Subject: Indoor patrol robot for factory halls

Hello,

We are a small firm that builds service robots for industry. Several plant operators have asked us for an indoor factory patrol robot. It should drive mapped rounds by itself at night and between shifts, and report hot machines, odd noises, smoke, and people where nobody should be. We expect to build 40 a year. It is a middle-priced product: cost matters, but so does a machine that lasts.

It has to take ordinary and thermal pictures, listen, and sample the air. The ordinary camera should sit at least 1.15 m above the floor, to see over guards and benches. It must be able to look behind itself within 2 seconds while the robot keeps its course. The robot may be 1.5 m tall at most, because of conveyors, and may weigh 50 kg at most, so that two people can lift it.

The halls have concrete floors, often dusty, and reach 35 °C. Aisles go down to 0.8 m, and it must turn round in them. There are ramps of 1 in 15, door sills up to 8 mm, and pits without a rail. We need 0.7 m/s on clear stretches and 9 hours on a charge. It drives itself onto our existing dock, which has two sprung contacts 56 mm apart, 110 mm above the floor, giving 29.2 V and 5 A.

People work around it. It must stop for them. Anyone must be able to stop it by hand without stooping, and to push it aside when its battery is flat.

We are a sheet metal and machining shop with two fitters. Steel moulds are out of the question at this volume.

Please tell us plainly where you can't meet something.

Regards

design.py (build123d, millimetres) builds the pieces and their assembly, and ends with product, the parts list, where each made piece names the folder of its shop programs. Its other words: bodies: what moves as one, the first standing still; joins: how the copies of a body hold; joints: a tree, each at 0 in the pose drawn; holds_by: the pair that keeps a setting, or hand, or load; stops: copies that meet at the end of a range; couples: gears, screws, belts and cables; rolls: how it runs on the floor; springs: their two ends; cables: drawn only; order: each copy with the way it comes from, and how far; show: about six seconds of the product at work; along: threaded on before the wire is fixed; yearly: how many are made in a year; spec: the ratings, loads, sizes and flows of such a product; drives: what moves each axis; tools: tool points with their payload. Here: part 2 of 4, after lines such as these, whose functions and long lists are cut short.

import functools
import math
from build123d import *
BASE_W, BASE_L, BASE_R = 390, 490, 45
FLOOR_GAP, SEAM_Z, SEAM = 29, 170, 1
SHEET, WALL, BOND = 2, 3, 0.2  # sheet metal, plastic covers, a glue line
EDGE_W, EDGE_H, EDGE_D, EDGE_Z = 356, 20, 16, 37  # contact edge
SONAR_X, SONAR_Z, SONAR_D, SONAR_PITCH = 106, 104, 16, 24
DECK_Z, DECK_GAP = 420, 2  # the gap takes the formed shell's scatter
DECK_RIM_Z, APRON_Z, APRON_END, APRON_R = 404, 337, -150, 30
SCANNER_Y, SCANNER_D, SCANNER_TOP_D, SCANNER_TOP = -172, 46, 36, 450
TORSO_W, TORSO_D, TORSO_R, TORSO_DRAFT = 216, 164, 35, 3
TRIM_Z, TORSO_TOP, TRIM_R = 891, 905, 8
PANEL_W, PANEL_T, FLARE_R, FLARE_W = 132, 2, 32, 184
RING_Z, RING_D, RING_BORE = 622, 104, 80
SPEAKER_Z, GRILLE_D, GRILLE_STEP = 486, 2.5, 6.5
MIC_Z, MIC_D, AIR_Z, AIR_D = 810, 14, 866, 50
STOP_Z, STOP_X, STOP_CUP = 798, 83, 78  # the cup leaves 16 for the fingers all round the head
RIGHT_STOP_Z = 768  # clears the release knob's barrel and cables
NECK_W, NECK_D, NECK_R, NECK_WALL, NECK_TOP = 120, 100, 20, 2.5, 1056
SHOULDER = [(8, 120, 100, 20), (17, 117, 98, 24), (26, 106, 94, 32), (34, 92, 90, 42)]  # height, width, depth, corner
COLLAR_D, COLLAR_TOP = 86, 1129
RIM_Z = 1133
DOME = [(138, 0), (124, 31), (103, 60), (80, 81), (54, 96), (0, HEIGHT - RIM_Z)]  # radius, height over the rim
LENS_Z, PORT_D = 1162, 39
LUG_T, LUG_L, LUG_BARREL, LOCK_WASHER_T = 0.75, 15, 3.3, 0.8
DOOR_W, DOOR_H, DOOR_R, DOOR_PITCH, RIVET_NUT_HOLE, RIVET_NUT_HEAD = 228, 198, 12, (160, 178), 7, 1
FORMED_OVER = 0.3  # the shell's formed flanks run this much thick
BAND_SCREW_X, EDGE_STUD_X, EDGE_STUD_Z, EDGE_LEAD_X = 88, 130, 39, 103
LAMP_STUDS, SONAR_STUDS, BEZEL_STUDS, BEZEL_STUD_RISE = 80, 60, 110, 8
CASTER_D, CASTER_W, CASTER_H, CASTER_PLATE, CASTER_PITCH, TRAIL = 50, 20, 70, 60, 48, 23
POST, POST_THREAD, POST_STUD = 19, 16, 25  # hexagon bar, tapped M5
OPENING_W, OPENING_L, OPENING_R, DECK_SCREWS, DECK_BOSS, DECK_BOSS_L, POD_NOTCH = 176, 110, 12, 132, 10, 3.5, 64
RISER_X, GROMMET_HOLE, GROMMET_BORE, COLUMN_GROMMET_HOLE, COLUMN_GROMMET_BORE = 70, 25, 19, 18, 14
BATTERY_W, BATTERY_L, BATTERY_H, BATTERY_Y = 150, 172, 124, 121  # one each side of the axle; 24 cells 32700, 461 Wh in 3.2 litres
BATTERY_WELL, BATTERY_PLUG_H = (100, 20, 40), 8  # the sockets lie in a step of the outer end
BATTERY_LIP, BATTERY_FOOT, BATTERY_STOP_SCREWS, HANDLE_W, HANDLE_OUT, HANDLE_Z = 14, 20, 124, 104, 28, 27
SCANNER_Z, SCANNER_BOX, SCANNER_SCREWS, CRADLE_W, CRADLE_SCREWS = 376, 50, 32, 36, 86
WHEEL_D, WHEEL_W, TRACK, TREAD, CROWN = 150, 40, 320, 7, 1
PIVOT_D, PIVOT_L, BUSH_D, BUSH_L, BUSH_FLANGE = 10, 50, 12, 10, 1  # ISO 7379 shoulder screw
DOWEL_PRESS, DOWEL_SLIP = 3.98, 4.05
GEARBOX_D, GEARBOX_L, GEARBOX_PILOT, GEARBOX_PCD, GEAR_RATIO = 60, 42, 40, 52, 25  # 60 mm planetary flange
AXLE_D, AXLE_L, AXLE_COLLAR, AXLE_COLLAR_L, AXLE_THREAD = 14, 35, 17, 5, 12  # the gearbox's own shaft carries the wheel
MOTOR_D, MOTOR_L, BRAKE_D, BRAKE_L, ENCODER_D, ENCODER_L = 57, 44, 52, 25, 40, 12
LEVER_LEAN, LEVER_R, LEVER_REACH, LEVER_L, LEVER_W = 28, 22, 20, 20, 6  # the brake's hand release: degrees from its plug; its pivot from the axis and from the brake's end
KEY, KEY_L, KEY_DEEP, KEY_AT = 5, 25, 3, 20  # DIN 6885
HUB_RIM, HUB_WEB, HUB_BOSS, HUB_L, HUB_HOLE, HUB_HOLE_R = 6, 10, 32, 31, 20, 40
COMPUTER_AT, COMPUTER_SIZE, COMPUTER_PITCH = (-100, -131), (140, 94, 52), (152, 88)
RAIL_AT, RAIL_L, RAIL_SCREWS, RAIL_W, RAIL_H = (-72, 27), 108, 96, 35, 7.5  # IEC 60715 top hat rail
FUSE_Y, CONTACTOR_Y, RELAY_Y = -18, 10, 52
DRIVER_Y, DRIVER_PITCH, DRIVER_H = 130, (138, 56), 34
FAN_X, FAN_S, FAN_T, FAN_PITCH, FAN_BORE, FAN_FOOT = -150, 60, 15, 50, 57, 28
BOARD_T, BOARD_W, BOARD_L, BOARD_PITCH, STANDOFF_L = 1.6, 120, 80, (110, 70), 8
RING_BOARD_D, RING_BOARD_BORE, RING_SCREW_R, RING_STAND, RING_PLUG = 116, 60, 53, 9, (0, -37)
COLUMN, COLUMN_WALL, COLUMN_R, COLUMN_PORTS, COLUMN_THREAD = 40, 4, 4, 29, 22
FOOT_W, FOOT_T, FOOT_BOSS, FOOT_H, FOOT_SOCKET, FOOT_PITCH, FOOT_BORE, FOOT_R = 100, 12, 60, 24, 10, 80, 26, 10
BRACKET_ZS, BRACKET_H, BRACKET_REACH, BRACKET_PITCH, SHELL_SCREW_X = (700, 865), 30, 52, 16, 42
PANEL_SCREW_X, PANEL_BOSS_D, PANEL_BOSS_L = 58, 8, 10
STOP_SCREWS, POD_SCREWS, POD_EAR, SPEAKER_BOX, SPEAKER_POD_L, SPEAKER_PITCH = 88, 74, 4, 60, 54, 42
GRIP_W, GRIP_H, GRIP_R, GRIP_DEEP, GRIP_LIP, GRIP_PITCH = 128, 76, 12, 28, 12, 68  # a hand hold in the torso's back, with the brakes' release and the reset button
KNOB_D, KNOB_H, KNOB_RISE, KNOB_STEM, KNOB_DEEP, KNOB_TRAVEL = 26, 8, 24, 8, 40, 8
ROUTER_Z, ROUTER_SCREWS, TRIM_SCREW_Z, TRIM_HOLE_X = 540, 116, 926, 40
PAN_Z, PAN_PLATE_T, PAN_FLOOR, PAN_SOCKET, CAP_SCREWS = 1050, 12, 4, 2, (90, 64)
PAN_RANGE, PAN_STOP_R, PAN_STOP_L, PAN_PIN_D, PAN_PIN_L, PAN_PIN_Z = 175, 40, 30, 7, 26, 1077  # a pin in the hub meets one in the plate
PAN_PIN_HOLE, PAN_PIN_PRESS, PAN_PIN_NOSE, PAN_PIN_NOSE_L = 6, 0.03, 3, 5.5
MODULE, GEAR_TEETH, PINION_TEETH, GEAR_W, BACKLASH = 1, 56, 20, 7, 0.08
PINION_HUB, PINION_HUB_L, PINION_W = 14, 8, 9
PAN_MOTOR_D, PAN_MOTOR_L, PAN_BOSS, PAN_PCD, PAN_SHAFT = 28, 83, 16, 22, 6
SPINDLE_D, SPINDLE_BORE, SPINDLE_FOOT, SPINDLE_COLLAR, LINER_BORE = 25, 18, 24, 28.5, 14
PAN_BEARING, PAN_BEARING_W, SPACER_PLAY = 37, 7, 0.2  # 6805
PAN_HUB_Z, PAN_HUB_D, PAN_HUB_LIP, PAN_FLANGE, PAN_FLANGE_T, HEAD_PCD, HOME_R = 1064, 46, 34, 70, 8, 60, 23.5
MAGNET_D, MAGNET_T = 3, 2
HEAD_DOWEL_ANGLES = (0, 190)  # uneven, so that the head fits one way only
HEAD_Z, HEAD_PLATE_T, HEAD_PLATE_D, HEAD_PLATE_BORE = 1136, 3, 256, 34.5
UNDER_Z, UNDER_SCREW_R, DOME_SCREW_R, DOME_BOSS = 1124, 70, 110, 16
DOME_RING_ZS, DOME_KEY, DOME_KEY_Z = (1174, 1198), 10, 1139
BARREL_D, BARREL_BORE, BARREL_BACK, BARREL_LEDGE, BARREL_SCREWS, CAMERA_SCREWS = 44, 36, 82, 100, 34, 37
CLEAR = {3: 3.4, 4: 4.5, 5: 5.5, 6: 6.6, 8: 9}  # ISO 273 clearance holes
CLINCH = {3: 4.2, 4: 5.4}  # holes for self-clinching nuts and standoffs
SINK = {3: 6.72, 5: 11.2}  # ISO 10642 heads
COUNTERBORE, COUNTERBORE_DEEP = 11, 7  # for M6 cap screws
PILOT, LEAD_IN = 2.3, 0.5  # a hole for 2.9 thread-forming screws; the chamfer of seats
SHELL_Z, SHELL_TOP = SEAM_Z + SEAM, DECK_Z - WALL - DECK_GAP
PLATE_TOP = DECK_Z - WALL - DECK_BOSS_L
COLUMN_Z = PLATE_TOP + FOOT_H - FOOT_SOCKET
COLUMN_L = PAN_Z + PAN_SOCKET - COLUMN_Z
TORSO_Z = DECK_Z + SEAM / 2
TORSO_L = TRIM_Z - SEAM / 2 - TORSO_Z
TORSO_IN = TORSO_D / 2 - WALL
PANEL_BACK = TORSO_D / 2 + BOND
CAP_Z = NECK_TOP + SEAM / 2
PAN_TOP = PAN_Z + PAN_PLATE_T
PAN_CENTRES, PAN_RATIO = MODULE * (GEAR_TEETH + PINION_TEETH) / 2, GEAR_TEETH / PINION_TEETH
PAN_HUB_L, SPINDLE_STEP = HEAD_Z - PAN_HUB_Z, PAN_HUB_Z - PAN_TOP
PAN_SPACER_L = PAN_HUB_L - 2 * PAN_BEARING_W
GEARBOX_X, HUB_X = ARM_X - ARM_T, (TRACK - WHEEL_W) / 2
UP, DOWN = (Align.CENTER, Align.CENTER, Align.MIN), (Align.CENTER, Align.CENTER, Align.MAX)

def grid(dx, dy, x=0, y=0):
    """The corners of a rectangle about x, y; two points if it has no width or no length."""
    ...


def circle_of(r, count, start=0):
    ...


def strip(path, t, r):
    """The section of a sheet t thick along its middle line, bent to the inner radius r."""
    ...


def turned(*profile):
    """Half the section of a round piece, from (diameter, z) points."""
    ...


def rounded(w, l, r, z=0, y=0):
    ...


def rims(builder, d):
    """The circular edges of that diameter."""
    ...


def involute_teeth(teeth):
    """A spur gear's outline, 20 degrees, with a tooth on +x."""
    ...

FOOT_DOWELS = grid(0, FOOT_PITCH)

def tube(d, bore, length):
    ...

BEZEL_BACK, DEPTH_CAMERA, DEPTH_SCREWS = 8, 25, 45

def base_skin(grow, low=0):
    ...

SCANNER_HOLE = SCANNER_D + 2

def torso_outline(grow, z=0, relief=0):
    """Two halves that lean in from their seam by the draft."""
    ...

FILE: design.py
def make_deck():
    top, rim, apron = DECK_Z - SHELL_Z, DECK_RIM_Z - SHELL_Z, APRON_Z - SHELL_Z
    with BuildPart() as deck:
        add(base_skin(DECK_GAP + WALL))
        add(base_skin(DECK_GAP, -1), mode=Mode.SUBTRACT)
        with BuildSketch(Plane.YZ) as side:
            Polygon((-BASE_L, apron), (APRON_END - APRON_R, apron), (APRON_END, rim), (BASE_L, rim), (BASE_L, top + 1), (-BASE_L, top + 1), align=None)
            fillet(side.vertices().sort_by_distance((APRON_END - APRON_R, apron))[0], APRON_R)
            fillet(side.vertices().sort_by_distance((APRON_END, rim))[0], APRON_R / 3)
        extrude(amount=BASE_W, both=True, mode=Mode.INTERSECT)
        extrude(torso_outline(-WALL - 0.4, top), 10)  # lip inside the torso
        extrude(torso_outline(-2 * WALL - 0.4, top), 10, mode=Mode.SUBTRACT)
        with Locations((0, 0, top)):
            with GridLocations(DECK_SCREWS, DECK_SCREWS, 2, 2):
                Cylinder(DECK_BOSS / 2, DECK_Z - PLATE_TOP, align=DOWN)
                Hole(CLEAR[4] / 2, 10)
            with Locations((0, SCANNER_Y)):
                Hole(SCANNER_HOLE / 2, 2 * WALL)
        extrude(rounded(OPENING_W, OPENING_L, OPENING_R, top), -2 * WALL, mode=Mode.SUBTRACT)
        extrude(rounded(POD_NOTCH, TORSO_IN, 1, top, -TORSO_IN / 2), 12, both=True, mode=Mode.SUBTRACT)  # passes the speaker when the deck is lifted
    return deck.part


# ================================================================ column and torso
FOOT_POCKET = COLUMN + 0.3


def make_column_foot():
    with BuildPart() as foot:
        extrude(rounded(FOOT_W, FOOT_W, FOOT_R), FOOT_T)
        extrude(rounded(FOOT_BOSS, FOOT_BOSS, FOOT_R), FOOT_H)
        extrude(rounded(FOOT_POCKET, FOOT_POCKET, COLUMN_R, FOOT_H), -FOOT_SOCKET, mode=Mode.SUBTRACT)
        chamfer(foot.faces().sort_by(Axis.Z)[-1].inner_wires()[0].edges(), LEAD_IN)
        Hole(FOOT_BORE / 2)
        with GridLocations(FOOT_PITCH, FOOT_PITCH, 2, 2):
            Hole(4)
        with Locations(*FOOT_DOWELS):
            Hole(DOWEL_PRESS / 2)
        with Locations(Plane((0, 0, 0), (1, 0, 0), (0, 0, -1))), GridLocations(COLUMN_PORTS, COLUMN_PORTS, 2, 2):
            CounterBoreHole(CLEAR[6] / 2, COUNTERBORE / 2, COUNTERBORE_DEEP)
    return foot.part


def column_section():
    """Hollow 40 x 40 profile with a screw port in each corner."""
    with BuildSketch() as section:
        RectangleRounded(COLUMN, COLUMN, COLUMN_R)
        with BuildSketch(mode=Mode.SUBTRACT):
            Rectangle(COLUMN - 2 * COLUMN_WALL, COLUMN - 2 * COLUMN_WALL)
            with GridLocations(COLUMN_PORTS, COLUMN_PORTS, 2, 2):
                Circle((COLUMN - COLUMN_PORTS) / 2, mode=Mode.SUBTRACT)
        with GridLocations(COLUMN_PORTS, COLUMN_PORTS, 2, 2):
            Circle(2.5, mode=Mode.SUBTRACT)  # core size of M6
    return section.sketch


def pair(z, pitch):
    return [z - pitch / 2, z + pitch / 2]


BRACKET_SCREW_ZS = [h for z in BRACKET_ZS for h in pair(z, BRACKET_PITCH)]
COLUMN_HOLES = {(1, 0, 0): BRACKET_SCREW_ZS + pair(RIGHT_STOP_Z, STOP_SCREWS), (-1, 0, 0): BRACKET_SCREW_ZS + pair(STOP_Z, STOP_SCREWS),  # M4, by the face that they enter
                (0, -1, 0): pair(SPEAKER_Z, POD_SCREWS) + [TRIM_SCREW_Z], (0, 1, 0): pair(ROUTER_Z, ROUTER_SCREWS) + pair(STOP_Z, STOP_SCREWS) + [TRIM_SCREW_Z]}


def make_column():
    with BuildPart() as column:
        extrude(column_section(), COLUMN_L)
        with Locations((0, 0, 0), (0, 0, COLUMN_L)), GridLocations(COLUMN_PORTS, COLUMN_PORTS, 2, 2):
            Hole(3, COLUMN_THREAD)
        with Locations(*[Plane(Vector(face) * COLUMN / 2 + Vector(0, 0, z - COLUMN_Z), z_dir=face) for face, heights in COLUMN_HOLES.items() for z in heights]):
            Hole(2, COLUMN_WALL + 1)
    return column.part


def make_torso_bracket():
    """The front flange is the longer, so that a driver reaches its screw from behind."""
    x, front, rear = (COLUMN + SHEET) / 2, PANEL_BOSS_L - PANEL_BACK + SHEET / 2, TORSO_IN - SHEET / 2
    with BuildPart() as bracket:
        extrude(strip([(PANEL_SCREW_X + PANEL_BOSS_D, front), (x, front), (x, rear), (BRACKET_REACH, rear)], SHEET, SHEET), BRACKET_H / 2, both=True)
        with Locations(*[Location((x, 0, z), (0, 90, 0)) for z in pair(0, BRACKET_PITCH)]):
            Hole(CLEAR[4] / 2)
        for d, place in ((4, (PANEL_SCREW_X, front, 0)), (CLINCH[3], (SHELL_SCREW_X, rear, 0))):
            with Locations(Location(place, (90, 0, 0))):
                Hole(d / 2, SHEET)
    return bracket.part


SHELL_SCREWS = [(x, z) for z in BRACKET_ZS for x in (-SHELL_SCREW_X, SHELL_SCREW_X)]
PANEL_SCREWS, PANEL_BOSS_HOLE = [(x, z) for z in BRACKET_ZS for x in (-PANEL_SCREW_X, PANEL_SCREW_X)], PANEL_BOSS_D + 1
GRILLE = [(x, SPEAKER_Z + z) for ring in range(4) for x, z in circle_of(ring * GRILLE_STEP, 6 * ring or 1)]
TORSO_FACE = Plane((0, -TORSO_D / 2, -TORSO_Z), (1, 0, 0), (0, -1, 0))
FRONT_OPENINGS = [(RING_Z, RING_D + 0.6), (MIC_Z, 20), (AIR_Z, 30)]
STOP_NOTCH, GRIP_WINDOW = STOP_CUP + 1, (GRIP_W + 2 * SEAM, GRIP_H + 2 * SEAM, GRIP_R + SEAM)


def torso_half(stop_side):
    with BuildPart() as half:
        extrude(torso_outline(0), TORSO_L)
        extrude(torso_outline(-WALL), TORSO_L, mode=Mode.SUBTRACT)
        split(bisect_by=Plane.XZ.offset(SEAM / 2))
        with Locations(*[Location((side * TORSO_W / 2, 0, z - TORSO_Z), (0, 90, 0)) for side, z in ((stop_side, STOP_Z), (-stop_side, RIGHT_STOP_Z))]):
            Cylinder(STOP_NOTCH / 2, 20, mode=Mode.SUBTRACT)
    return half.part


def make_torso_front():
    with BuildPart() as front:
        add(torso_half(-1))
        with BuildSketch(TORSO_FACE):
            for z, d in FRONT_OPENINGS:
                with Locations((0, z)):
                    Circle(d / 2)
            with Locations(*GRILLE):
                Circle(GRILLE_D / 2)
            with Locations(*PANEL_SCREWS):
                Circle(PANEL_BOSS_HOLE / 2)
        extrude(amount=-2 * WALL, mode=Mode.SUBTRACT)
    return front.part


def make_torso_rear():
    with BuildPart() as rear:
        add(torso_half(1))
        with Locations(TORSO_FACE), Locations(*SHELL_SCREWS):
            CounterSinkHole(CLEAR[3] / 2, SINK[3] / 2, 2 * WALL, 90)
        extrude(TORSO_FACE * rounded(*GRIP_WINDOW, 0, STOP_Z), -2 * WALL, mode=Mode.SUBTRACT)
    return rear.part


def make_front_panel():
    """Its origin lies on the torso's axis, level with the ring."""
    top = TRIM_Z - RING_Z
    flare = top - FLARE_R - 2
    with BuildPart() as panel:
        with BuildSketch(Plane.XZ):
            Circle(PANEL_W / 2)
            Rectangle(PANEL_W, top, align=(Align.CENTER, Align.MIN))
            with Locations((0, flare)):
                Rectangle(FLARE_W, top - flare, align=(Align.CENTER, Align.MIN))
                with GridLocations(PANEL_W + 2 * FLARE_R, 0, 2, 1):
                    Circle(FLARE_R, mode=Mode.SUBTRACT)
            for z, d in ((RING_Z, RING_D + 0.6), (MIC_Z, 12.3), (AIR_Z, 20.3)):
                with Locations((0, z - RING_Z)):
                    Circle(d / 2, mode=Mode.SUBTRACT)
        extrude(amount=TORSO_D)
        extrude(torso_outline(BOND + PANEL_T), TORSO_L, both=True, mode=Mode.INTERSECT)
        extrude(torso_outline(BOND, relief=1.5), TORSO_L, both=True, mode=Mode.SUBTRACT)  # clears the formed corners, which run thick
        with Locations(*[Location((x, PANEL_BOSS_L - PANEL_BACK, z - RING_Z), (-90, 0, 0)) for x, z in PANEL_SCREWS]):
            Cylinder(PANEL_BOSS_D / 2, PANEL_BOSS_L, align=DOWN)
            Hole(PILOT / 2, PANEL_BOSS_L - 1)
    return panel.part


RING_FRONT = WALL + BOND + PANEL_T + 1


def make_light_ring():
    with BuildPart() as ring:
        revolve(turned((RING_BORE, RING_FRONT), (RING_D - 2, RING_FRONT), (RING_D, RING_FRONT - 1), (RING_D, 0), (RING_BOARD_D, 0), (RING_BOARD_D, -2), (RING_D - 5, -2), (RING_D - 5, 2),
                       (RING_BORE + 4, 2), (RING_BORE + 4, 0), (RING_BORE - 8, 0), (RING_BORE - 8, RING_FRONT - 1 - WALL), (RING_BORE, RING_FRONT - 1 - WALL)), Axis.Z)
        with PolarLocations(RING_SCREW_R, 3, 90):
            Cylinder(3.5, RING_STAND, align=DOWN)
            with Locations((0, 0, -RING_STAND)):
                Hole(PILOT / 2, RING_STAND - 0.5)
    return ring.part


def make_centre_disc():
    with BuildPart() as disc:
        Cylinder(RING_BORE / 2 - 0.3, WALL, align=UP)
    return disc.part


def make_ring_board():
    with BuildPart() as board:
        Cylinder(RING_BOARD_D / 2, BOARD_T, align=UP)
        Hole(RING_BOARD_BORE / 2)
        with PolarLocations(RING_SCREW_R, 3, 90):
            Hole(1.6)
    return board.part


STOP_FLOOR = STOP_X - COLUMN / 2


def make_stop_pod():
    """z runs out from the column; x lies along it."""
    rim = TORSO_W / 2 - COLUMN / 2
    with BuildPart() as pod:
        with Locations((0, 0, STOP_FLOOR - WALL)):
            Cylinder(STOP_CUP / 2, rim - STOP_FLOOR + WALL, align=UP)
        with Locations((0, 0, STOP_FLOOR)):
            Cylinder(STOP_CUP / 2 - WALL, rim, align=UP, mode=Mode.SUBTRACT)
        with GridLocations(STOP_CUP - 5, 0, 2, 1):
            Box(5, 26, STOP_FLOOR, align=UP)
        with GridLocations(STOP_SCREWS - 4, 0, 2, 1):
            Box(16, 26, POD_EAR, align=UP)
        with GridLocations(STOP_SCREWS, 0, 2, 1):
            Hole(CLEAR[4] / 2)
        Hole(22.3 / 2)  # IEC 60947 panel hole
    return pod.part


GRIP_RIM = (TORSO_D - COLUMN) / 2
GRIP_FLOOR, GRIP_HOLES = GRIP_RIM - GRIP_DEEP, grid(GRIP_PITCH, 0, 0, -GRIP_LIP / 2)


def make_grip_pod():
    """z runs back from the column, which takes the hand's pull. The fingers hook behind the upper lip."""
    inside = (GRIP_W - 2 * WALL, GRIP_H - 2 * WALL, GRIP_R - WALL)
    with BuildPart() as pod:
        extrude(rounded(GRIP_W, GRIP_H, GRIP_R, GRIP_RIM), -GRIP_DEEP - WALL)
        extrude(rounded(*inside, GRIP_FLOOR), GRIP_DEEP - POD_EAR, mode=Mode.SUBTRACT)
        extrude(rounded(inside[0], inside[1] - GRIP_LIP, inside[2], GRIP_FLOOR, -GRIP_LIP / 2), GRIP_DEEP, mode=Mode.SUBTRACT)
        fillet(pod.faces().sort_by(Axis.Z)[-1].edges(), 1)
        with GridLocations(0, GRIP_H - 8, 1, 2):
            Box(COLUMN - 2 * COLUMN_R, 8, GRIP_FLOOR, align=UP)
        with GridLocations(0, STOP_SCREWS - 4, 1, 2):
            Box(COLUMN - 2 * COLUMN_R, 16, POD_EAR, align=UP)
        with GridLocations(COLUMN - 2 * COLUMN_R - WALL, 0, 2, 1):  # webs between the legs
            Box(WALL, GRIP_H, GRIP_FLOOR, align=UP)
        with GridLocations(0, STOP_SCREWS, 1, 2):
            Hole(CLEAR[4] / 2)
        with Locations(*GRIP_HOLES):
            Hole(16.3 / 2)
    return pod.part


def make_speaker_pod():
    with BuildPart() as pod:
        extrude(rounded(SPEAKER_BOX, SPEAKER_BOX, 6), SPEAKER_POD_L)
        extrude(rounded(SPEAKER_BOX - 5, SPEAKER_BOX - 5, 4, 2.5), SPEAKER_POD_L - 5.5, mode=Mode.SUBTRACT)
        extrude(rounded(24, POD_SCREWS + 12, 4), POD_EAR)
        with GridLocations(0, POD_SCREWS, 1, 2):
            Hole(CLEAR[4] / 2)
        with Locations((0, 0, SPEAKER_POD_L)):
            with GridLocations(SPEAKER_PITCH, SPEAKER_PITCH, 2, 2):
                Cylinder(3.5, 10, align=DOWN)
                Hole(PILOT / 2, 10)
            Hole(24, 10)
        with Locations(Location((SPEAKER_BOX / 2, 0, 12), (0, 90, 0))):  # lead
            Hole(2.5, 4)
    return pod.part


def neck_outline(inset, z=0):
    return rounded(NECK_W - 2 * inset, NECK_D - 2 * inset, NECK_R - inset, z)


def make_torso_trim():
    top, tab = TORSO_TOP - TRIM_Z, TRIM_SCREW_Z - TRIM_Z
    with BuildPart() as trim:
        extrude(torso_outline(BOND + PANEL_T), top)
        fillet(trim.edges().group_by(Axis.Z)[-1], TRIM_R)
        extrude(torso_outline(-WALL - 0.4), -8)  # lip inside the torso
        extrude(torso_outline(-2 * WALL - 0.4, -8), 8 + top - WALL, mode=Mode.SUBTRACT)
        extrude(neck_outline(NECK_WALL + 0.3, top), 10)  # spigot for the neck
        extrude(neck_outline(NECK_WALL + 0.3 + WALL, top), 10, mode=Mode.SUBTRACT)
        extrude(rounded(COLUMN + 8, COLUMN + 8, 8), top)
        Box(24, COLUMN + 8, tab + 7, align=UP)
        extrude(rounded(COLUMN + 0.2, COLUMN + 0.2, COLUMN_R), 2 * tab, both=True, mode=Mode.SUBTRACT)
        extrude(rounded(COLUMN + 0.8, COLUMN + 0.8, COLUMN_R), tab - 10, mode=Mode.SUBTRACT)  # only the springy tabs touch the column
        with Locations(Location((0, 0, tab), (90, 0, 0))):
            Hole(CLEAR[4] / 2, COLUMN)
        with Locations((TRIM_HOLE_X, 0)):
            Hole(9)
    return trim.part


def make_neck_sleeve():
    with BuildPart() as sleeve:
        extrude(neck_outline(0), NECK_TOP - TORSO_TOP)
        extrude(neck_outline(NECK_WALL), NECK_TOP - TORSO_TOP, mode=Mode.SUBTRACT)
    return sleeve.part


def shoulder(inset):
    with BuildPart() as body:
        extrude(neck_outline(inset), SHOULDER[0][0])
        loft([rounded(w - 2 * inset, d - 2 * inset, r - inset, z - inset * (k > 1)) for k, (z, w, d, r) in enumerate(SHOULDER)])
        with Locations((0, 0, SHOULDER[2][0])):
            Cylinder(COLLAR_D / 2 - inset, COLLAR_TOP - CAP_Z - SHOULDER[2][0], align=UP)
    return body.part


CAP_SEAT = 5  # plastic under the screws' heads


def make_neck_cap():
    seat = PAN_TOP - CAP_Z
    with BuildPart() as room:
        add(shoulder(NECK_WALL))
        with Locations((0, 0, seat)), GridLocations(*CAP_SCREWS, 2, 2):
            Cylinder(6.5, SHOULDER[-1][0], align=UP, mode=Mode.SUBTRACT)
    with BuildPart() as cap:
        add(shoulder(0))
        add(room.part, mode=Mode.SUBTRACT)
        with Locations((0, 0, seat + CAP_SEAT)), GridLocations(*CAP_SCREWS, 2, 2):
            Cylinder(4.2, SHOULDER[-1][0], align=UP, mode=Mode.SUBTRACT)
            Hole(CLEAR[4] / 2)
    return cap.part


# ================================================================ pan axis and head
PINION_POCKET, PAN_PLATE_INSET, PAN_BOSS_HOLE, HOME_HOLE = 32, NECK_WALL + 0.3, PAN_BOSS + 0.1, 4.1


def make_pan_plate():
    with BuildPart() as plate:
        extrude(neck_outline(PAN_PLATE_INSET), PAN_PLATE_T)
        with BuildSketch(Plane((PAN_CENTRES + NECK_W / 4, 0, PAN_FLOOR))):
            SlotCenterToCenter(NECK_W / 2, PINION_POCKET)
        extrude(amount=PAN_PLATE_T, mode=Mode.SUBTRACT)
        for d, places in ((SPINDLE_FOOT, [(0, 0)]), (PAN_BOSS_HOLE, [(PAN_CENTRES, 0)]), (CLEAR[3], PAN_MOTOR_SCREWS), (HOME_HOLE, [(-HOME_R, 0)]), (DOWEL_PRESS, [(-PAN_STOP_R, 0)]), (4, grid(*CAP_SCREWS))):
            with Locations(*places):
                Hole(d / 2)
        with Locations((0, 0, PAN_PLATE_T)), GridLocations(COLUMN_PORTS, COLUMN_PORTS, 2, 2):
            CounterBoreHole(CLEAR[6] / 2, COUNTERBORE / 2, COUNTERBORE_DEEP)
        extrude(rounded(FOOT_POCKET, FOOT_POCKET, COLUMN_R), PAN_SOCKET, mode=Mode.SUBTRACT)  # takes the column's end
        chamfer([rims(plate, SPINDLE_FOOT).sort_by(Axis.Z)[-1], *plate.faces().sort_by(Axis.Z)[0].inner_wires().sort_by(SortBy.LENGTH)[-1].edges()], LEAD_IN)
    return plate.part


PAN_MOTOR_SCREWS = [(PAN_CENTRES + x, y) for x, y in circle_of(PAN_PCD / 2, 4, 45)]
SPINDLE_CLIP, SPINDLE_GROOVE, CLIP_SLOT = HEAD_Z - PAN_TOP, 23.9, 1.3  # DIN 471, 25 x 1.2
SPINDLE_TOP, SPINDLE_PRESS = SPINDLE_CLIP + 4, SPINDLE_FOOT + 0.06
SPINDLE_OUTSIDE = [(SPINDLE_D - 1, SPINDLE_TOP), (SPINDLE_D, SPINDLE_TOP - 0.5), (SPINDLE_D, SPINDLE_STEP), (SPINDLE_COLLAR, SPINDLE_STEP), (SPINDLE_COLLAR, 0)]
SPINDLE_END = [(SPINDLE_PRESS - 1, 0.5 - PAN_PLATE_T), (SPINDLE_PRESS, 1.5 - PAN_PLATE_T), (SPINDLE_PRESS, 0), (SPINDLE_COLLAR, 0)]


def make_pan_spindle():
    with BuildPart() as spindle:
        revolve(turned((SPINDLE_BORE + 1, SPINDLE_TOP), *SPINDLE_OUTSIDE[:-1], *SPINDLE_END[::-1], (SPINDLE_BORE, SPINDLE_END[0][1]), (SPINDLE_BORE, SPINDLE_TOP - 0.5)), Axis.Z)
        revolve(turned((SPINDLE_GROOVE, SPINDLE_CLIP), (SPINDLE_COLLAR, SPINDLE_CLIP), (SPINDLE_COLLAR, SPINDLE_CLIP + CLIP_SLOT), (SPINDLE_GROOVE, SPINDLE_CLIP + CLIP_SLOT)), Axis.Z, mode=Mode.SUBTRACT)
    return spindle.part


LINER_L, LINER_D = SPINDLE_TOP + PAN_PLATE_T, SPINDLE_BORE - 0.2
LINER_OUTSIDE = [(LINER_D - 1, -LINER_L), (LINER_D, 0.5 - LINER_L), (LINER_D, -11), (SPINDLE_BORE + 0.08, -10), (SPINDLE_BORE + 0.08, 0), (SPINDLE_FOOT, 0), (SPINDLE_FOOT, 3)]
LINER_MOUTH = [(LINER_BORE + 5, 3), (LINER_BORE, 0.5)]


def make_spindle_liner():
    """The camera leads twist in it."""
    with BuildPart() as liner:
        revolve(turned(*LINER_OUTSIDE, *LINER_MOUTH, (LINER_BORE, -LINER_L)), Axis.Z)
    return liner.part


def make_pan_spacer():
    return tube(SPINDLE_COLLAR, SPINDLE_D + SPACER_PLAY, PAN_SPACER_L)


PAN_SEAT_D = PAN_BEARING - 0.02  # N7
PAN_SEAT = [(PAN_SEAT_D + 1, 0), (PAN_SEAT_D, 0.5), (PAN_SEAT_D, PAN_BEARING_W), (PAN_HUB_LIP, PAN_BEARING_W)]  # one at each end
HEAD_DOWELS = [circle_of(HEAD_PCD / 2, 1, angle)[0] for angle in HEAD_DOWEL_ANGLES]


def make_pan_hub():
    with BuildPart() as hub:
        extrude(involute_teeth(GEAR_TEETH), GEAR_W)
        Cylinder(PAN_HUB_D / 2, PAN_HUB_L, align=UP)
        with Locations((0, 0, PAN_HUB_L)):
            Cylinder(PAN_FLANGE / 2, PAN_FLANGE_T, align=DOWN)
            with PolarLocations(HEAD_PCD / 2, 4, 45):
                Hole(2.5, PAN_FLANGE_T)
            with Locations(*HEAD_DOWELS):
                Hole(DOWEL_PRESS / 2, PAN_FLANGE_T)
        with Locations(Location((0, 0, PAN_PIN_Z - PAN_HUB_Z), (0, 90, 0))):
            Cylinder(PAN_PIN_HOLE / 2, PAN_HUB_D, align=UP, mode=Mode.SUBTRACT)
        revolve(turned((0, 0), *PAN_SEAT, *[(d, PAN_HUB_L - z) for d, z in PAN_SEAT[::-1]], (0, PAN_HUB_L)), Axis.Z, mode=Mode.SUBTRACT)
        with Locations((-HOME_R, 0)):  # home magnet
            Hole((MAGNET_D + 0.1) / 2, MAGNET_T)
    return hub.part


PAN_PIN_FOOT, PAN_PIN_FOOT_L = PAN_PIN_HOLE + PAN_PIN_PRESS, (PAN_HUB_D - PAN_HUB_LIP) / 2 + LEAD_IN
PAN_PIN_ROOT = [(PAN_PIN_FOOT - LEAD_IN, 0), (PAN_PIN_FOOT, LEAD_IN), (PAN_PIN_FOOT, PAN_PIN_FOOT_L), (PAN_PIN_D, PAN_PIN_FOOT_L)]
PAN_PIN_TIP = [(PAN_PIN_NOSE - LEAD_IN, PAN_PIN_L), (PAN_PIN_NOSE, PAN_PIN_L - LEAD_IN), (PAN_PIN_NOSE, PAN_PIN_L - PAN_PIN_NOSE_L), (PAN_PIN_D, PAN_PIN_L - PAN_PIN_NOSE_L)]


def make_hub_pin():
    """Pressed through the hub's wall up to its shoulder. The body bears a hand on the head; the slim nose leaves the pan its range."""
    with BuildPart() as peg:
        revolve(turned((0, 0), *PAN_PIN_ROOT, *PAN_PIN_TIP[::-1], (0, PAN_PIN_L)), Axis.Z)
    return peg.part


def make_pinion():
    with BuildPart() as pinion:
        Cylinder(PINION_HUB / 2, PINION_HUB_L, align=UP)
        extrude(Plane.XY.offset(PINION_HUB_L) * involute_teeth(PINION_TEETH), PINION_W)
        Hole(PAN_SHAFT / 2)
        with Locations(Location((PINION_HUB / 2, 0, PINION_HUB_L / 2), (0, 90, 0))):
            Hole(1.5, PINION_HUB / 2)
    return pinion.part


BARREL_HOLES = grid(BARREL_SCREWS, BARREL_BACK + BARREL_LEDGE)


def make_head_plate():
    with BuildPart() as plate:
        Cylinder(HEAD_PLATE_D / 2, HEAD_PLATE_T, align=UP)
        for d, places in ((HEAD_PLATE_BORE, [(0, 0)]), (CLEAR[5], circle_of(HEAD_PCD / 2, 4, 45)), (DOWEL_SLIP, HEAD_DOWELS), (56, grid(170, 0)),
                          (CLEAR[3], circle_of(UNDER_SCREW_R, 4, 45) + DOME_BOSSES + BARREL_HOLES)):
            with Locations(*places):
                Hole(d / 2)
    return plate.part


UNDER_SEAT = 3  # plastic under the dome screws' heads


def make_head_underside():
    """z = 0 under the head plate."""
    low, rim, bore = UNDER_Z - HEAD_Z, 2 * (DOME[0][0] - 2 * WALL), COLLAR_D + 4
    with BuildPart() as under:
        revolve(turned((bore, low), (bore + 16, low), (rim, -WALL), (rim, 0), (rim - 16, 0), (bore + 16, low + 2.5), (bore + 5, low + 2.5), (bore + 5, -4), (bore, -4)), Axis.Z)
        with PolarLocations(UNDER_SCREW_R, 4, 45):
            Cylinder(4, 9, align=DOWN)
            Hole(PILOT / 2, 8.2)
        with PolarLocations(DOME_SCREW_R, 4, 45):
            Cylinder(6, 5, align=DOWN)
            Hole(CLEAR[3] / 2)
            with Locations((0, 0, -UNDER_SEAT)):
                Cylinder(3.5, 10, align=DOWN, mode=Mode.SUBTRACT)
    return under.part


@functools.cache
def dome_body(inset, low=0):
    """The dome as a solid, less inset all round, down to z = low; z = 0 at its rim."""
    flank = Vector(-0.35, 1).normalized()
    line = Edge.make_spline([Vector(p) for p in DOME], tangents=[flank, Vector(-1, 0)])
    points = [line @ (k / 8) + Vector(-(line % (k / 8)).Y, (line % (k / 8)).X) * inset for k in range(9)]
    foot = points[0] + flank * ((low - 5 - points[0].Y) / flank.Y)
    with BuildPart() as body:
        with BuildSketch(Plane.XZ):
            with BuildLine():
                Spline(*points, tangents=[flank, (-1, 0)])
                Polyline(points[-1], (0, foot.Y), foot, points[0])
            make_face()
        revolve(axis=Axis.Z)
        split(bisect_by=Plane.XY.offset(low))
    return body.part


HEAD_FLOOR = HEAD_Z + HEAD_PLATE_T
DOME_BOSSES = circle_of(DOME_SCREW_R, 4, 45)


def dome_key(width):
    """Runs back from a boss through the dome's rim; z = 0 at the rim."""
    with BuildPart() as key:
        with BuildSketch(Plane((*DOME_BOSSES[0], DOME_KEY_Z - RIM_Z - DOME_KEY), (1, 0, 0), (0, 1, 0))):
            SlotCenterToCenter(2 * DOME_KEY, width, rotation=90)
        extrude(amount=DOME[0][0])
    return key.part


def make_dome():
    with BuildPart() as dome:
        add(dome_body(0))
        add(dome_key(DOME_KEY), mode=Mode.SUBTRACT)
        add(dome_body(WALL, -1), mode=Mode.SUBTRACT)
        with Locations(Location((0, 0, LENS_Z - RIM_Z), (90, 0, 0))):
            Hole(PORT_D / 2)
    return dome.part


def make_dome_ring():
    """Bonded into the dome, which centres it; its key fills the notch in the rim. z = 0 at that rim."""
    floor, (low, high) = HEAD_FLOOR - RIM_Z, [z - RIM_Z for z in DOME_RING_ZS]
    with BuildPart() as key:
        add(dome_key(DOME_KEY - 0.4))
        add(dome_body(0), mode=Mode.INTERSECT)
        with Locations((0, 0, floor)):
            Cylinder(DOME[0][0] - 1.5 * WALL, 2 * floor, align=DOWN, mode=Mode.SUBTRACT)
    with BuildPart() as ring:
        with Locations((0, 0, low)):
            Cylinder(DOME[0][0], high - low, align=UP)
        add(dome_body(2 * WALL + BOND), mode=Mode.SUBTRACT)
        with Locations(Location((0, 0, LENS_Z - RIM_Z), (90, 0, 0))):  # clears the barrels
            Hole(BARREL_D / 2 + 1.5)
        with Locations(*[(x, y, floor) for x, y in DOME_BOSSES]):
            Cylinder(DOME_BOSS / 2, high - floor, align=UP)
        add(dome_body(WALL + BOND), mode=Mode.INTERSECT)
        add(key.part)
        with Locations(*[(x, y, floor) for x, y in DOME_BOSSES]):
            Hole(PILOT / 2, 14)
    return ring.part


def make_camera_barrel():
    """Its origin lies on the head's axis, on the head plate."""
    rise = LENS_Z - HEAD_FLOOR
    with BuildPart() as barrel:
        with BuildSketch(Plane((0, -BARREL_BACK, rise), (1, 0, 0), (0, -1, 0))):
            Circle(BARREL_D / 2)
        extrude(amount=DOME[0][0])
        with Locations((0, -BARREL_BACK, 0)):
            Box(BARREL_D - 2, BARREL_LEDGE - BARREL_BACK, rise - 8, align=(Align.CENTER, Align.MAX, Align.MIN))
        add(dome_body(WALL + 0.5).moved(Location((0, 0, RIM_Z - HEAD_FLOOR))), mode=Mode.INTERSECT)
        for d, y in ((18, BARREL_BACK), (BARREL_BORE - 7, BARREL_BACK + WALL), (BARREL_BORE, BARREL_LEDGE)):
            with Locations(Location((0, -y, rise), (90, 0, 0))):
                Cylinder(d / 2, DOME[0][0], align=UP, mode=Mode.SUBTRACT)
        with Locations(*[Location((x, -BARREL_BACK, rise), (90, 0, 0)) for x, _ in grid(CAMERA_SCREWS, 0)]):
            Hole(PILOT / 2, 9)
        with Locations(*[(x, y) for x, y in BARREL_HOLES if y < 0]):
            Hole(PILOT / 2, 9)
    return barrel.part


def make_head_window():
    """Lightly smoked; it looks dark over the black barrel."""
    with BuildPart() as window:
        Cylinder(BARREL_BORE / 2 - 0.3, SHEET, align=UP)
    return window.part


def shelf_board():
    with BuildPart() as board:
        extrude(rounded(BOARD_W, BOARD_L, 3), BOARD_T)
        with GridLocations(*BOARD_PITCH, 2, 2):
            Hole(1.6)
    return board.part


def make_control_board():
    return shelf_board()


def make_power_board():
    return shelf_board()


# ================================================================ standard parts
KEY_AF = {3: 2, 4: 2.5, 5: 3, 6: 4, 8: 5}
NUT_AF = {3: 5.5, 4: 7, 6: 10, 8: 13}


def hexagon(across, z=0):
    with BuildSketch(Plane.XY.offset(z)) as section:
        RegularPolygon(across / 2, 6, major_radius=False)
    return section.sketch


@functools.cache
def button_screw(d, length):
    head, high = {3: (5.7, 1.65), 4: (7.6, 2.2), 5: (9.5, 2.75), 6: (10.5, 3.3)}[d]
    with BuildPart() as screw:
        revolve(turned((0, -length), (d, -length), (d, 0), (head, 0), (head, 0.2 * high), (0.8 * head, 0.65 * high), (0.55 * head, high), (0, high)), Axis.Z)
        extrude(hexagon(KEY_AF[d], high), -0.6 * high, mode=Mode.SUBTRACT)
    return screw.part


@functools.cache
def cap_screw(d, length):
    with BuildPart() as screw:
        Cylinder({3: 5.5, 4: 7, 5: 8.5, 6: 10, 8: 13}[d] / 2, d, align=UP)
        Cylinder(d / 2, length, align=DOWN)
        extrude(hexagon(0.8 * d, d), -d / 2, mode=Mode.SUBTRACT)
    return screw.part


@functools.cache
def countersunk_screw(d, length):
    with BuildPart() as screw:
        revolve(turned((0, -length), (d, -length), (d, -0.62 * d), (2.24 * d, 0), (0, 0)), Axis.Z)
        extrude(hexagon(KEY_AF[d]), -0.4 * d, mode=Mode.SUBTRACT)
    return screw.part


@functools.cache
def tapping_screw(length):
    with BuildPart() as screw:
        revolve(turned((0, -length), (0.6, -length), (2.9, 2.3 - length), (2.9, 0), (5.5, 0), (5.5, 1.4), (3.6, 2.4), (0, 2.4)), Axis.Z)
    return screw.part

@functools.cache
def nut(d, high, across=None):
    with BuildPart() as body:
        extrude(hexagon(across or NUT_AF[d]), high)
        Hole(d / 2)
    return body.part


@functools.cache
def pin(d, length, align=UP):
    with BuildPart() as body:
        Cylinder(d / 2, length, align=align)
    return body.part


@functools.cache
def clinch_nut(d):
    head, high = {3: (6.3, 1.5), 4: (7.9, 2)}[d]
    with BuildPart() as body:
        revolve(turned((d, -0.9), (CLINCH[d], -0.9), (CLINCH[d], 0), (head, 0), (head, high), (d, high)), Axis.Z)
    return body.part


def make_rivet_nut():
    """Drawn as set, with its neck folded behind the wall."""
    grip, d = WALL + FORMED_OVER, RIVET_NUT_HOLE
    with BuildPart() as body:
        revolve(turned((5.6, RIVET_NUT_HEAD), (10, RIVET_NUT_HEAD), (10, 0), (d, 0), (d, -grip), (9.4, -grip), (9.4, -grip - 1.3), (d, -grip - 1.3), (d, -11), (5, -11), (5, -5.5), (5.6, -5.5)), Axis.Z)
    return body.part


P_CLIP_D = 5  # diameter of the cable, pipe or hose that it holds
P_CLIP_W = 12  # width of the steel band
P_CLIP_T = 0.8  # thickness of the band
P_CLIP_LINER = 1.5  # thickness of the rubber under the band
P_CLIP_BEND = 1.5  # inner radius of the upper leg's bend
P_CLIP_HOLE = 5.3  # screw hole
P_CLIP_HX = 11.5  # from the bundle's axis to the screw
P_CLIP_END = 17.5  # from the bundle's axis to the legs' end
P_CLIP_RUN = 3.62  # straight rubber on the lower leg
P_CLIP_ARC = 272  # how far the rubber goes round the loop
P_CLIP_WIDE = 14.4  # width over the rubber


def make_p_clip_band():
    r, b = P_CLIP_D / 2 + P_CLIP_LINER + P_CLIP_T / 2, P_CLIP_BEND + P_CLIP_T / 2  # to the middle of the band: the loop, the upper leg's bend
    zl, zu = r + P_CLIP_T / 2, 1.5 * P_CLIP_T + 0.2
    fall = math.asin((zl - zu - b) / (r + b))
    xb = (r + b) * math.cos(fall)
    deg = math.degrees(fall)
    with BuildPart() as band:
        with BuildLine(Plane.XZ) as path:
            Line((P_CLIP_END, P_CLIP_T / 2), (0, P_CLIP_T / 2))
            CenterArc((0, zl), r, -90, -270 - deg)
            CenterArc((xb, zu + b), b, 180 - deg, 90 + deg)
            Line((xb, zu), (P_CLIP_END, zu))
        with BuildSketch(Plane(origin=(P_CLIP_END, 0, P_CLIP_T / 2), x_dir=(0, 1, 0), z_dir=(-1, 0, 0))):
            Rectangle(P_CLIP_W, P_CLIP_T)
        sweep(path=path.line)
        with Locations((P_CLIP_HX, 0)):
            Cylinder(P_CLIP_HOLE / 2, 10, mode=Mode.SUBTRACT)
        fillet(band.edges().filter_by(Axis.Z).group_by(Axis.X)[-1], 0.4 * P_CLIP_W)  # the legs' rounded ends
    return band.part


def make_p_clip_liner():
    r = P_CLIP_D / 2 + P_CLIP_LINER  # the band's inside
    zl = r + P_CLIP_T
    with BuildPart() as liner:
        with BuildSketch(Plane.YZ) as channel:  # a channel that grips the band's edges
            with Locations((0, (P_CLIP_T + P_CLIP_LINER - 0.8) / 2)):
                Rectangle(P_CLIP_WIDE, P_CLIP_T + P_CLIP_LINER + 0.8)
            with Locations((0, P_CLIP_T / 2)):
                Rectangle(P_CLIP_W + 0.1, P_CLIP_T + 0.1, mode=Mode.SUBTRACT)
            with Locations((0, -0.5)):
                Rectangle(P_CLIP_W - 4, 1.2, mode=Mode.SUBTRACT)
        extrude(amount=P_CLIP_RUN)
        revolve(channel.sketch, axis=Axis((0, 0, zl), (0, 1, 0)), revolution_arc=P_CLIP_ARC)
        split(bisect_by=Plane.XY)  # the screw presses the lips flat on the face below
    return liner.part


CLIP_RISE, CLIP_LEGS = P_CLIP_D / 2 + P_CLIP_LINER + P_CLIP_T, 2 * P_CLIP_T + 0.2


def make_standoff():
    return tube(CLINCH[3], 3, SHEET + STANDOFF_L)


def make_post_screw():
    with BuildPart() as screw:
        add(button_screw(5, 16))
        Cylinder(5.9, 1, align=UP)
    return screw.part


def make_post_stud():
    with BuildPart() as stud:
        Cylinder(2.5, POST_STUD, align=DOWN)
        extrude(hexagon(2.5), -3, mode=Mode.SUBTRACT)
    return stud.part


def make_contact_lug():
    """The wire leaves along x."""
    with BuildPart() as lug:
        Cylinder(2.85, LUG_T, align=UP)
        Box(6, 2.8, LUG_T, align=(Align.MIN, Align.CENTER, Align.MIN))
        Hole(1.6)
        with Locations(Location((LUG_L, 0, LUG_BARREL / 2), (0, 90, 0))):
            Cylinder(LUG_BARREL / 2 + 0.5, 10, align=DOWN)
            Hole(LUG_BARREL / 2, 6)
    return lug.part


def make_pivot_screw():
    with BuildPart() as screw:
        revolve(turned((0, -13), (8, -13), (8, -2.8), (6.25, -2.8), (6.25, 0), (PIVOT_D - 0.03, 0), (PIVOT_D - 0.03, PIVOT_L), (16, PIVOT_L), (16, PIVOT_L + 7), (0, PIVOT_L + 7)), Axis.Z)
        extrude(hexagon(5, PIVOT_L + 7), -4.2, mode=Mode.SUBTRACT)
    return screw.part


def make_pivot_bush():
    with BuildPart() as bush:
        revolve(turned((PIVOT_D + 0.03, BUSH_FLANGE), (18, BUSH_FLANGE), (18, 0), (BUSH_D, 0), (BUSH_D, 1.8 - BUSH_L), (BUSH_D - 0.9, 1 - BUSH_L), (PIVOT_D + 0.03, 1 - BUSH_L)), Axis.Z)
    return bush.part


def circlip(d, bore, shift, lug_r):
    """Drawn sprung into its groove, 1.2 thick."""
    with BuildPart() as clip:
        with BuildSketch():
            with Locations((0, max(shift, 0))):
                Circle(d / 2)
            with Locations((0, min(shift, 0))):
                Circle(bore / 2, mode=Mode.SUBTRACT)
            with Locations(*grid(9, 0, 0, -lug_r)):
                Circle(2.1)
                Circle(1, mode=Mode.SUBTRACT)
            Rectangle(4.4, d, align=(Align.CENTER, Align.MAX), mode=Mode.SUBTRACT)
        extrude(amount=1.2)
    return clip.part


def make_wheel_key():
    with BuildPart() as key:
        with BuildSketch():
            SlotOverall(KEY_L, KEY)
        extrude(amount=KEY)
    return key.part


def grommet(t, hole=GROMMET_HOLE, bore=GROMMET_BORE):
    with BuildPart() as ring:
        revolve(turned((bore, 2), (hole + 6, 2), (hole + 6, 0), (hole, 0), (hole, -t), (hole + 3, -t), (hole, -t - 3), (bore, -t - 3)), Axis.Z)
    return ring.part


# ================================================================ bought units
def make_caster_plate():
    with BuildPart() as plate:
        extrude(rounded(CASTER_PLATE, CASTER_PLATE, 5), -2)
        with GridLocations(CASTER_PITCH, CASTER_PITCH, 2, 2):
            Hole(3.1)
        revolve(turned((0, -2), (29, -2), (37, -5.6), (8, -5.6), (8, -12.2), (11.6, -12.2), (7, -14), (0, -14)), Axis.Z)  # ball race and king pin
    return plate.part


CASTER_AXLE = Location((-TRAIL, 0, CASTER_D / 2 - CASTER_H), (90, 0, 0))


def make_caster_fork():
    axle = CASTER_D / 2 - CASTER_H
    with BuildPart() as fork:
        extrude(Plane.YZ * strip([(-13.5, -CASTER_H), (-13.5, -11), (13.5, -11), (13.5, -CASTER_H)], 2, 3), CASTER_D, both=True)
        with BuildSketch(Plane.XZ):
            Polygon((20, -10), (-20, -10), (-TRAIL - 7.6, axle + 1.5), (-TRAIL + 5, axle - 6), (20, -18), align=None)
            with Locations((-TRAIL, axle)):
                Circle(7.8)
        extrude(amount=CASTER_D, both=True, mode=Mode.INTERSECT)
        revolve(turned((0, -10), (40, -10), (37, -5.7), (0, -5.7)), Axis.Z)
        Hole(4.1)
        with Locations(CASTER_AXLE):
            Cylinder(3, 37)
    return fork.part


def make_caster_wheel():
    with BuildPart() as wheel:
        with Locations(CASTER_AXLE):
            Cylinder(CASTER_D / 2, CASTER_W)
        fillet(wheel.edges().filter_by(GeomType.CIRCLE), 3.2)
        with Locations(CASTER_AXLE):
            Cylinder(7.4, 24.6)
            Hole(3.1)
    return wheel.part


def make_gearbox():
    with BuildPart() as gearbox:
        Cylinder(GEARBOX_D / 2, GEARBOX_L, align=DOWN)
        chamfer(gearbox.edges().filter_by(GeomType.CIRCLE), 0.8)
        Cylinder((GEARBOX_PILOT - 0.02) / 2, 3, align=UP)
        Hole(AXLE_COLLAR / 2 + 0.05, 25)
        with PolarLocations(GEARBOX_PCD / 2, 4, 45):
            Hole(2.5, 13)
    return gearbox.part


def make_gearbox_shaft():
    d = AXLE_D - 0.02
    with BuildPart() as shaft:
        revolve(turned((0, -24.9), (AXLE_COLLAR, -24.9), (AXLE_COLLAR, AXLE_COLLAR_L), (d, AXLE_COLLAR_L), (d, AXLE_L - LEAD_IN), (d - 2 * LEAD_IN, AXLE_L), (0, AXLE_L)), Axis.Z)
        with BuildSketch(Plane((AXLE_D / 2 - KEY_DEEP, 0, KEY_AT), (0, 0, 1), (1, 0, 0))):
            SlotOverall(KEY_L, KEY)
        extrude(amount=AXLE_D, mode=Mode.SUBTRACT)
        with Locations((0, 0, AXLE_L)):
            Hole(2.5, AXLE_THREAD)
    return shaft.part


MOTOR_STACK = {"motor": (MOTOR_D, MOTOR_L, -GEARBOX_L), "brake": (BRAKE_D, BRAKE_L, -GEARBOX_L - MOTOR_L), "encoder": (ENCODER_D, ENCODER_L, -GEARBOX_L - MOTOR_L - BRAKE_L)}  # diameter, length, start


def motor_stage(kind):
    d, length, start = MOTOR_STACK[kind]
    with BuildPart() as stage:
        with Locations((0, 0, start)):
            Cylinder(d / 2, length, align=DOWN)
        with Locations((-d / 2, 0, start - length / 2)):  # keyed plug
            Box(8, 14, 10)
    return stage.part


LEVER = Rot(0, 0, LEVER_LEAN) * Plane((-LEVER_R, 0, MOTOR_STACK["encoder"][2] + LEVER_REACH), (0, 0, -1), (-1, 0, 0)).location  # z runs along the lever, x the way it is pulled


def make_motor_brake():
    with BuildPart() as brake:
        add(motor_stage("brake"))
        with Locations(LEVER * Pos(1, 0, -3)):
            Box(9, LEVER_W + 0.2, LEVER_L, align=UP, mode=Mode.SUBTRACT)
        with Locations(LEVER * Rot(90, 0, 0)):
            Cylinder(1, LEVER_W + 1)
        with Locations(LEVER * Pos(LEVER_REACH - 2, 0, 0)):  # holds the release cable's sheath
            Box(3, 8, LEVER_L + 4, align=UP)
            with Locations(Location((0, 0, LEVER_L), (0, 90, 0))):
                Hole(2.1, 2)
    return brake.part


def make_brake_lever():
    """Lifts the armature against the brake's springs, which return it."""
    with BuildPart() as lever:
        Box(2, LEVER_W, LEVER_L + 4, align=UP)
        with Locations(Rot(90, 0, 0)):
            Cylinder(2.5, LEVER_W)
            Hole(1.05)
    return lever.part


HUB_D, HUB_START = WHEEL_D - 2 * TREAD, GEARBOX_X + AXLE_COLLAR_L - HUB_X
HUB_END = HUB_START + HUB_L


def make_wheel_hub():
    inside, web = HUB_D - 2 * HUB_RIM, HUB_END - HUB_WEB
    with BuildPart() as hub:
        revolve(turned((AXLE_D + 1, HUB_START), (HUB_BOSS, HUB_START), (HUB_BOSS, web), (inside, web), (inside, 0), (HUB_D, 0), (HUB_D, WHEEL_W), (inside, WHEEL_W), (inside, HUB_END), (AXLE_D, HUB_END),
                       (AXLE_D, HUB_START + LEAD_IN)), Axis.Z)
        with PolarLocations(HUB_HOLE_R, 6, 30):
            Hole(HUB_HOLE / 2)
        Box(AXLE_D / 2 + 2.3, KEY, 2 * WHEEL_W, align=(Align.MIN, Align.CENTER, Align.CENTER), mode=Mode.SUBTRACT)
    return hub.part


def make_tyre():
    with BuildPart() as tyre:
        with BuildSketch(Plane.XZ) as section:
            with BuildLine():
                ThreePointArc((WHEEL_D / 2 - CROWN, 0), (WHEEL_D / 2, WHEEL_W / 2), (WHEEL_D / 2 - CROWN, WHEEL_W))
                Polyline((WHEEL_D / 2 - CROWN, WHEEL_W), (HUB_D / 2, WHEEL_W), (HUB_D / 2, 0), (WHEEL_D / 2 - CROWN, 0))
            make_face()
            fillet(section.vertices().group_by(Axis.X)[-1], 3)
        revolve(axis=Axis.Z)
    return tyre.part


def case(w, l, h, screws, ear, hole, r=3):
    """An enclosure that stands on z = 0, with an ear for each screw."""
    xs, ys = zip(*screws)
    with BuildPart() as box:
        extrude(rounded(w, l, r), h)
        extrude(rounded(max(xs) - min(xs) + 2.6 * hole, max(ys) - min(ys) + 2.6 * hole, 2), ear)
        with Locations(*screws):
            Hole(hole / 2)
    return box.part


BATTERY_SOCKETS = {"power": (-24, 24, 14), "data": (24, 20, 8)}  # place, width, depth
WELL_Y, WELL_Z = (BATTERY_L - BATTERY_WELL[1]) / 2, BATTERY_H - BATTERY_WELL[2]


def make_battery():
    with BuildPart() as battery:
        Box(BATTERY_W, BATTERY_L, BATTERY_H, align=UP)
        fillet(battery.edges(), 3)
        with Locations((0, WELL_Y, WELL_Z)):
            Box(*BATTERY_WELL, align=UP, mode=Mode.SUBTRACT)
            for x, width, depth in BATTERY_SOCKETS.values():
                with Locations((x, 0)):
                    Box(width, depth, BATTERY_PLUG_H, align=UP)
        with BuildSketch(Plane((0, BATTERY_L / 2, HANDLE_Z))):  # handle
            RectangleRounded(HANDLE_W, 2 * HANDLE_OUT, 14)
            RectangleRounded(HANDLE_W - 12, 2 * HANDLE_OUT - 12, 8, mode=Mode.SUBTRACT)
        extrude(amount=8, both=True)
    return battery.part


def make_motor_driver():
    with BuildPart() as driver:
        add(case(124, 72, DRIVER_H - 8, grid(*DRIVER_PITCH), 3, CLEAR[4]))
        with Locations((0, -18, 0), (0, 17, 0)):  # terminal strips
            Box(100, 12, DRIVER_H, align=UP)
    return driver.part


COMPUTER_PORTS = {name: (16 * (k % 5 - 2), 18 + 16 * (k // 5)) for k, name in enumerate(("supply", "scanner", "router", "control", "inertial", "depth", "camera", "thermal", "speaker", "microphone"))}


def make_computer():
    w, l, h = COMPUTER_SIZE
    with BuildPart() as computer:
        add(case(w, l, h, grid(*COMPUTER_PITCH), 3, CLEAR[4]))
        with Locations((0, 0, h)), GridLocations(10, 0, 13, 1):  # cooling fins
            Box(6, l, 9, align=DOWN, mode=Mode.SUBTRACT)
        with Locations(*[(w / 2, y, z) for y, z in COMPUTER_PORTS.values()]):
            Box(8, 13, 8)
    return computer.part


def make_mounting_rail():
    top = RAIL_H - 0.5
    with BuildPart() as rail:
        extrude(Plane.XZ * strip([(-RAIL_W / 2, top), (-13, top), (-13, 0.5), (13, 0.5), (13, top), (RAIL_W / 2, top)], 1, 0.8), RAIL_L / 2, both=True)
        with Locations(*grid(0, RAIL_SCREWS)):
            Hole(CLEAR[4] / 2)
    return rail.part


RAIL_UNITS = {"fuse": (FUSE_Y, 17.5, 80, 62), "contactor": (CONTACTOR_Y, 36, 85, 66), "relay": (RELAY_Y, 45, 99, 100)}  # place, width, length, height


def rail_unit(kind):
    """z = 0 on top of the rail; its terminals look up from both shoulders."""
    _, width, length, high = RAIL_UNITS[kind]
    side = [(0, 0), (RAIL_W / 2, 0), (RAIL_W / 2, -1), (RAIL_W / 2 - 0.7, -1), (RAIL_W / 2 + 0.5, -4), (length / 2, -4), (length / 2, high - 18), (22, high - 18), (22, high), (0, high)]
    with BuildPart() as unit:
        with BuildSketch(Plane.XZ):
            Polygon(*side[1:-1], *[(-x, z) for x, z in side[-2:0:-1]], align=None)
        extrude(amount=width / 2, both=True)
    return unit.part


def make_fan_frame():
    with BuildPart() as frame:
        extrude(rounded(FAN_S, FAN_S, 4), FAN_T)
        Hole(FAN_BORE / 2)
        with GridLocations(FAN_PITCH, FAN_PITCH, 2, 2):
            Hole(2.15)
        Cylinder(14.5, 2.4, align=UP)
        with PolarLocations(FAN_BORE / 2 - 7, 4):
            Box(15, 3.8, 2.4, align=UP)
        Cylinder(1.5, 10, align=UP)
    return frame.part


def make_fan_rotor():
    with BuildPart() as rotor:
        with Locations((0, 0, 2.6)):
            Cylinder(14.5, FAN_T - 3, align=UP)
            Hole(1.55, 7.5)
        with PolarLocations(20, 7), Locations(Location((0, 0, 8.6), (40, 0, 0))):
            Box(14, 15, 1)
    return rotor.part


def make_scanner():
    with BuildPart() as scanner:
        extrude(rounded(SCANNER_BOX, SCANNER_BOX, 8), 34)
        revolve(turned((0, 34), (SCANNER_D, 34), (SCANNER_D, DECK_Z + 5 - SCANNER_Z), (SCANNER_TOP_D, SCANNER_TOP - SCANNER_Z), (0, SCANNER_TOP - SCANNER_Z)), Axis.Z)
        fillet(scanner.edges().group_by(Axis.Z)[-1], 3)
        with Locations(*grid(SCANNER_SCREWS, 0)):
            Hole(1.5, 6)
    return scanner.part


SONAR_DEEP = 14


def make_sonar():
    with BuildPart() as sonar:
        add(case(48, 22, SONAR_DEEP, grid(SONAR_STUDS, 0), 3, CLEAR[3]))
        with GridLocations(SONAR_PITCH, 0, 2, 1):
            Cylinder(SONAR_D / 2, SHEET, align=DOWN)
    return sonar.part


def make_depth_camera():
    with BuildPart() as camera:
        extrude(rounded(90, DEPTH_CAMERA, 6), -DEPTH_CAMERA)
        with Locations(*[Location((x, -DEPTH_CAMERA / 2, -DEPTH_CAMERA / 2), (90, 0, 0)) for x, _ in grid(DEPTH_SCREWS, 0)]):
            Hole(1.5, 6)
    return camera.part


def make_contact_edge():
    with BuildPart() as edge:
        with Locations((0, EDGE_Z - EDGE_STUD_Z)):
            Box(EDGE_W, EDGE_H, EDGE_D, align=UP)
        fillet(edge.edges().group_by(Axis.Z)[-1], 7)
        with GridLocations(2 * EDGE_STUD_X, 0, 2, 1):
            Cylinder(2, 7, align=DOWN)
    return edge.part


def panel_part(head, high, thread, deep, sunk=0):
    """A head on the panel's face, z = 0, with a threaded barrel behind it."""
    with BuildPart() as part:
        Cylinder(head / 2, high, align=UP)
        fillet(part.edges().group_by(Axis.Z)[-1], high / 3)
        Cylinder(thread / 2, deep, align=DOWN)
        if sunk:
            with Locations((0, 0, high)):
                Hole(sunk / 2, 1)
    return part.part


SWITCH_DEEP, BUTTON_DEEP, AIR_DEEP, MIC_DEEP, AIR_RISE = 38, 26, 28, 20, 5


def make_main_switch():
    with BuildPart() as switch:
        add(panel_part(30, 4, 22, SWITCH_DEEP))
        Box(6, 26, 15, align=UP)
    return switch.part


def make_release_barrel():
    with BuildPart() as barrel:
        add(panel_part(20, 2, 16, KNOB_DEEP))
        Hole(KNOB_STEM / 2 + 0.05)
    return barrel.part


def make_release_knob():
    with BuildPart() as knob:
        with Locations((0, 0, KNOB_RISE)):
            Cylinder(KNOB_D / 2, KNOB_H, align=DOWN)
            fillet(rims(knob, KNOB_D), 3)
            Cylinder(KNOB_STEM / 2, KNOB_RISE + KNOB_DEEP, align=DOWN)
    return knob.part


def make_air_sensor():
    with BuildPart() as sensor:
        add(panel_part(AIR_D, AIR_RISE, 20, AIR_DEEP))
        with Locations((0, 0, AIR_RISE)), PolarLocations(6, 3, 90):
            Hole(3.5, 4)
    return sensor.part


STOP_COLLAR_H, STOP_RISE, STOP_BARREL, STOP_DEEP, STOP_BLOCK = 11, 39, 13, 47, 38


def make_stop_body():
    with BuildPart() as body:
        Cylinder(14.75, STOP_COLLAR_H, align=UP)
        Cylinder(11, STOP_BARREL, align=DOWN)
        with Locations((0, 0, STOP_COLLAR_H)):
            Hole(9.15, 6)
    return body.part


def make_stop_head():
    with BuildPart() as head:
        with Locations((0, 0, STOP_RISE)):
            Cylinder(20, 19, align=DOWN)
            fillet(head.edges().group_by(Axis.Z)[-1], 6)
            Cylinder(9, STOP_RISE - STOP_COLLAR_H + 1, align=DOWN)
    return head.part


def make_stop_nut():
    with BuildPart() as ring:
        with Locations((0, 0, -5)):
            Cylinder(14.5, 6)
            with PolarLocations(14.5, 12):
                Hole(1.45)
            Hole(11)
    return ring.part


def make_stop_contacts():
    with BuildPart() as contacts:
        extrude(rounded(29.5, 29.5, 2, -STOP_BARREL), -6)
        with Locations((0, 0, -STOP_BARREL - 6)), GridLocations(10, 0, 2, 1):
            Box(9.7, STOP_BLOCK, STOP_DEEP - STOP_BARREL - 6, align=DOWN)
    return contacts.part


def make_speaker():
    with BuildPart() as speaker:
        extrude(rounded(52, 52, 5), 1.5)
        revolve(turned((0, 0), (46, 0), (36, -18), (40, -18), (40, -32), (0, -32)), Axis.Z)
        revolve(turned((0, 1.5), (43, 1.5), (17, -13), (0, -10)), Axis.Z, mode=Mode.SUBTRACT)
        with GridLocations(SPEAKER_PITCH, SPEAKER_PITCH, 2, 2):
            Hole(1.7)
    return speaker.part


ROUTER_W, ROUTER_L, ROUTER_H = 76, 100, 28


def make_router():
    with BuildPart() as router:
        add(case(ROUTER_W, ROUTER_L, ROUTER_H, grid(0, ROUTER_SCREWS), POD_EAR, CLEAR[4]))
        with Locations(*[Location((x, ROUTER_L / 2, ROUTER_H / 2), (-90, 0, 0)) for x in (-30, 30)]):  # antennas
            Cylinder(4.5, 90, align=UP)
    return router.part
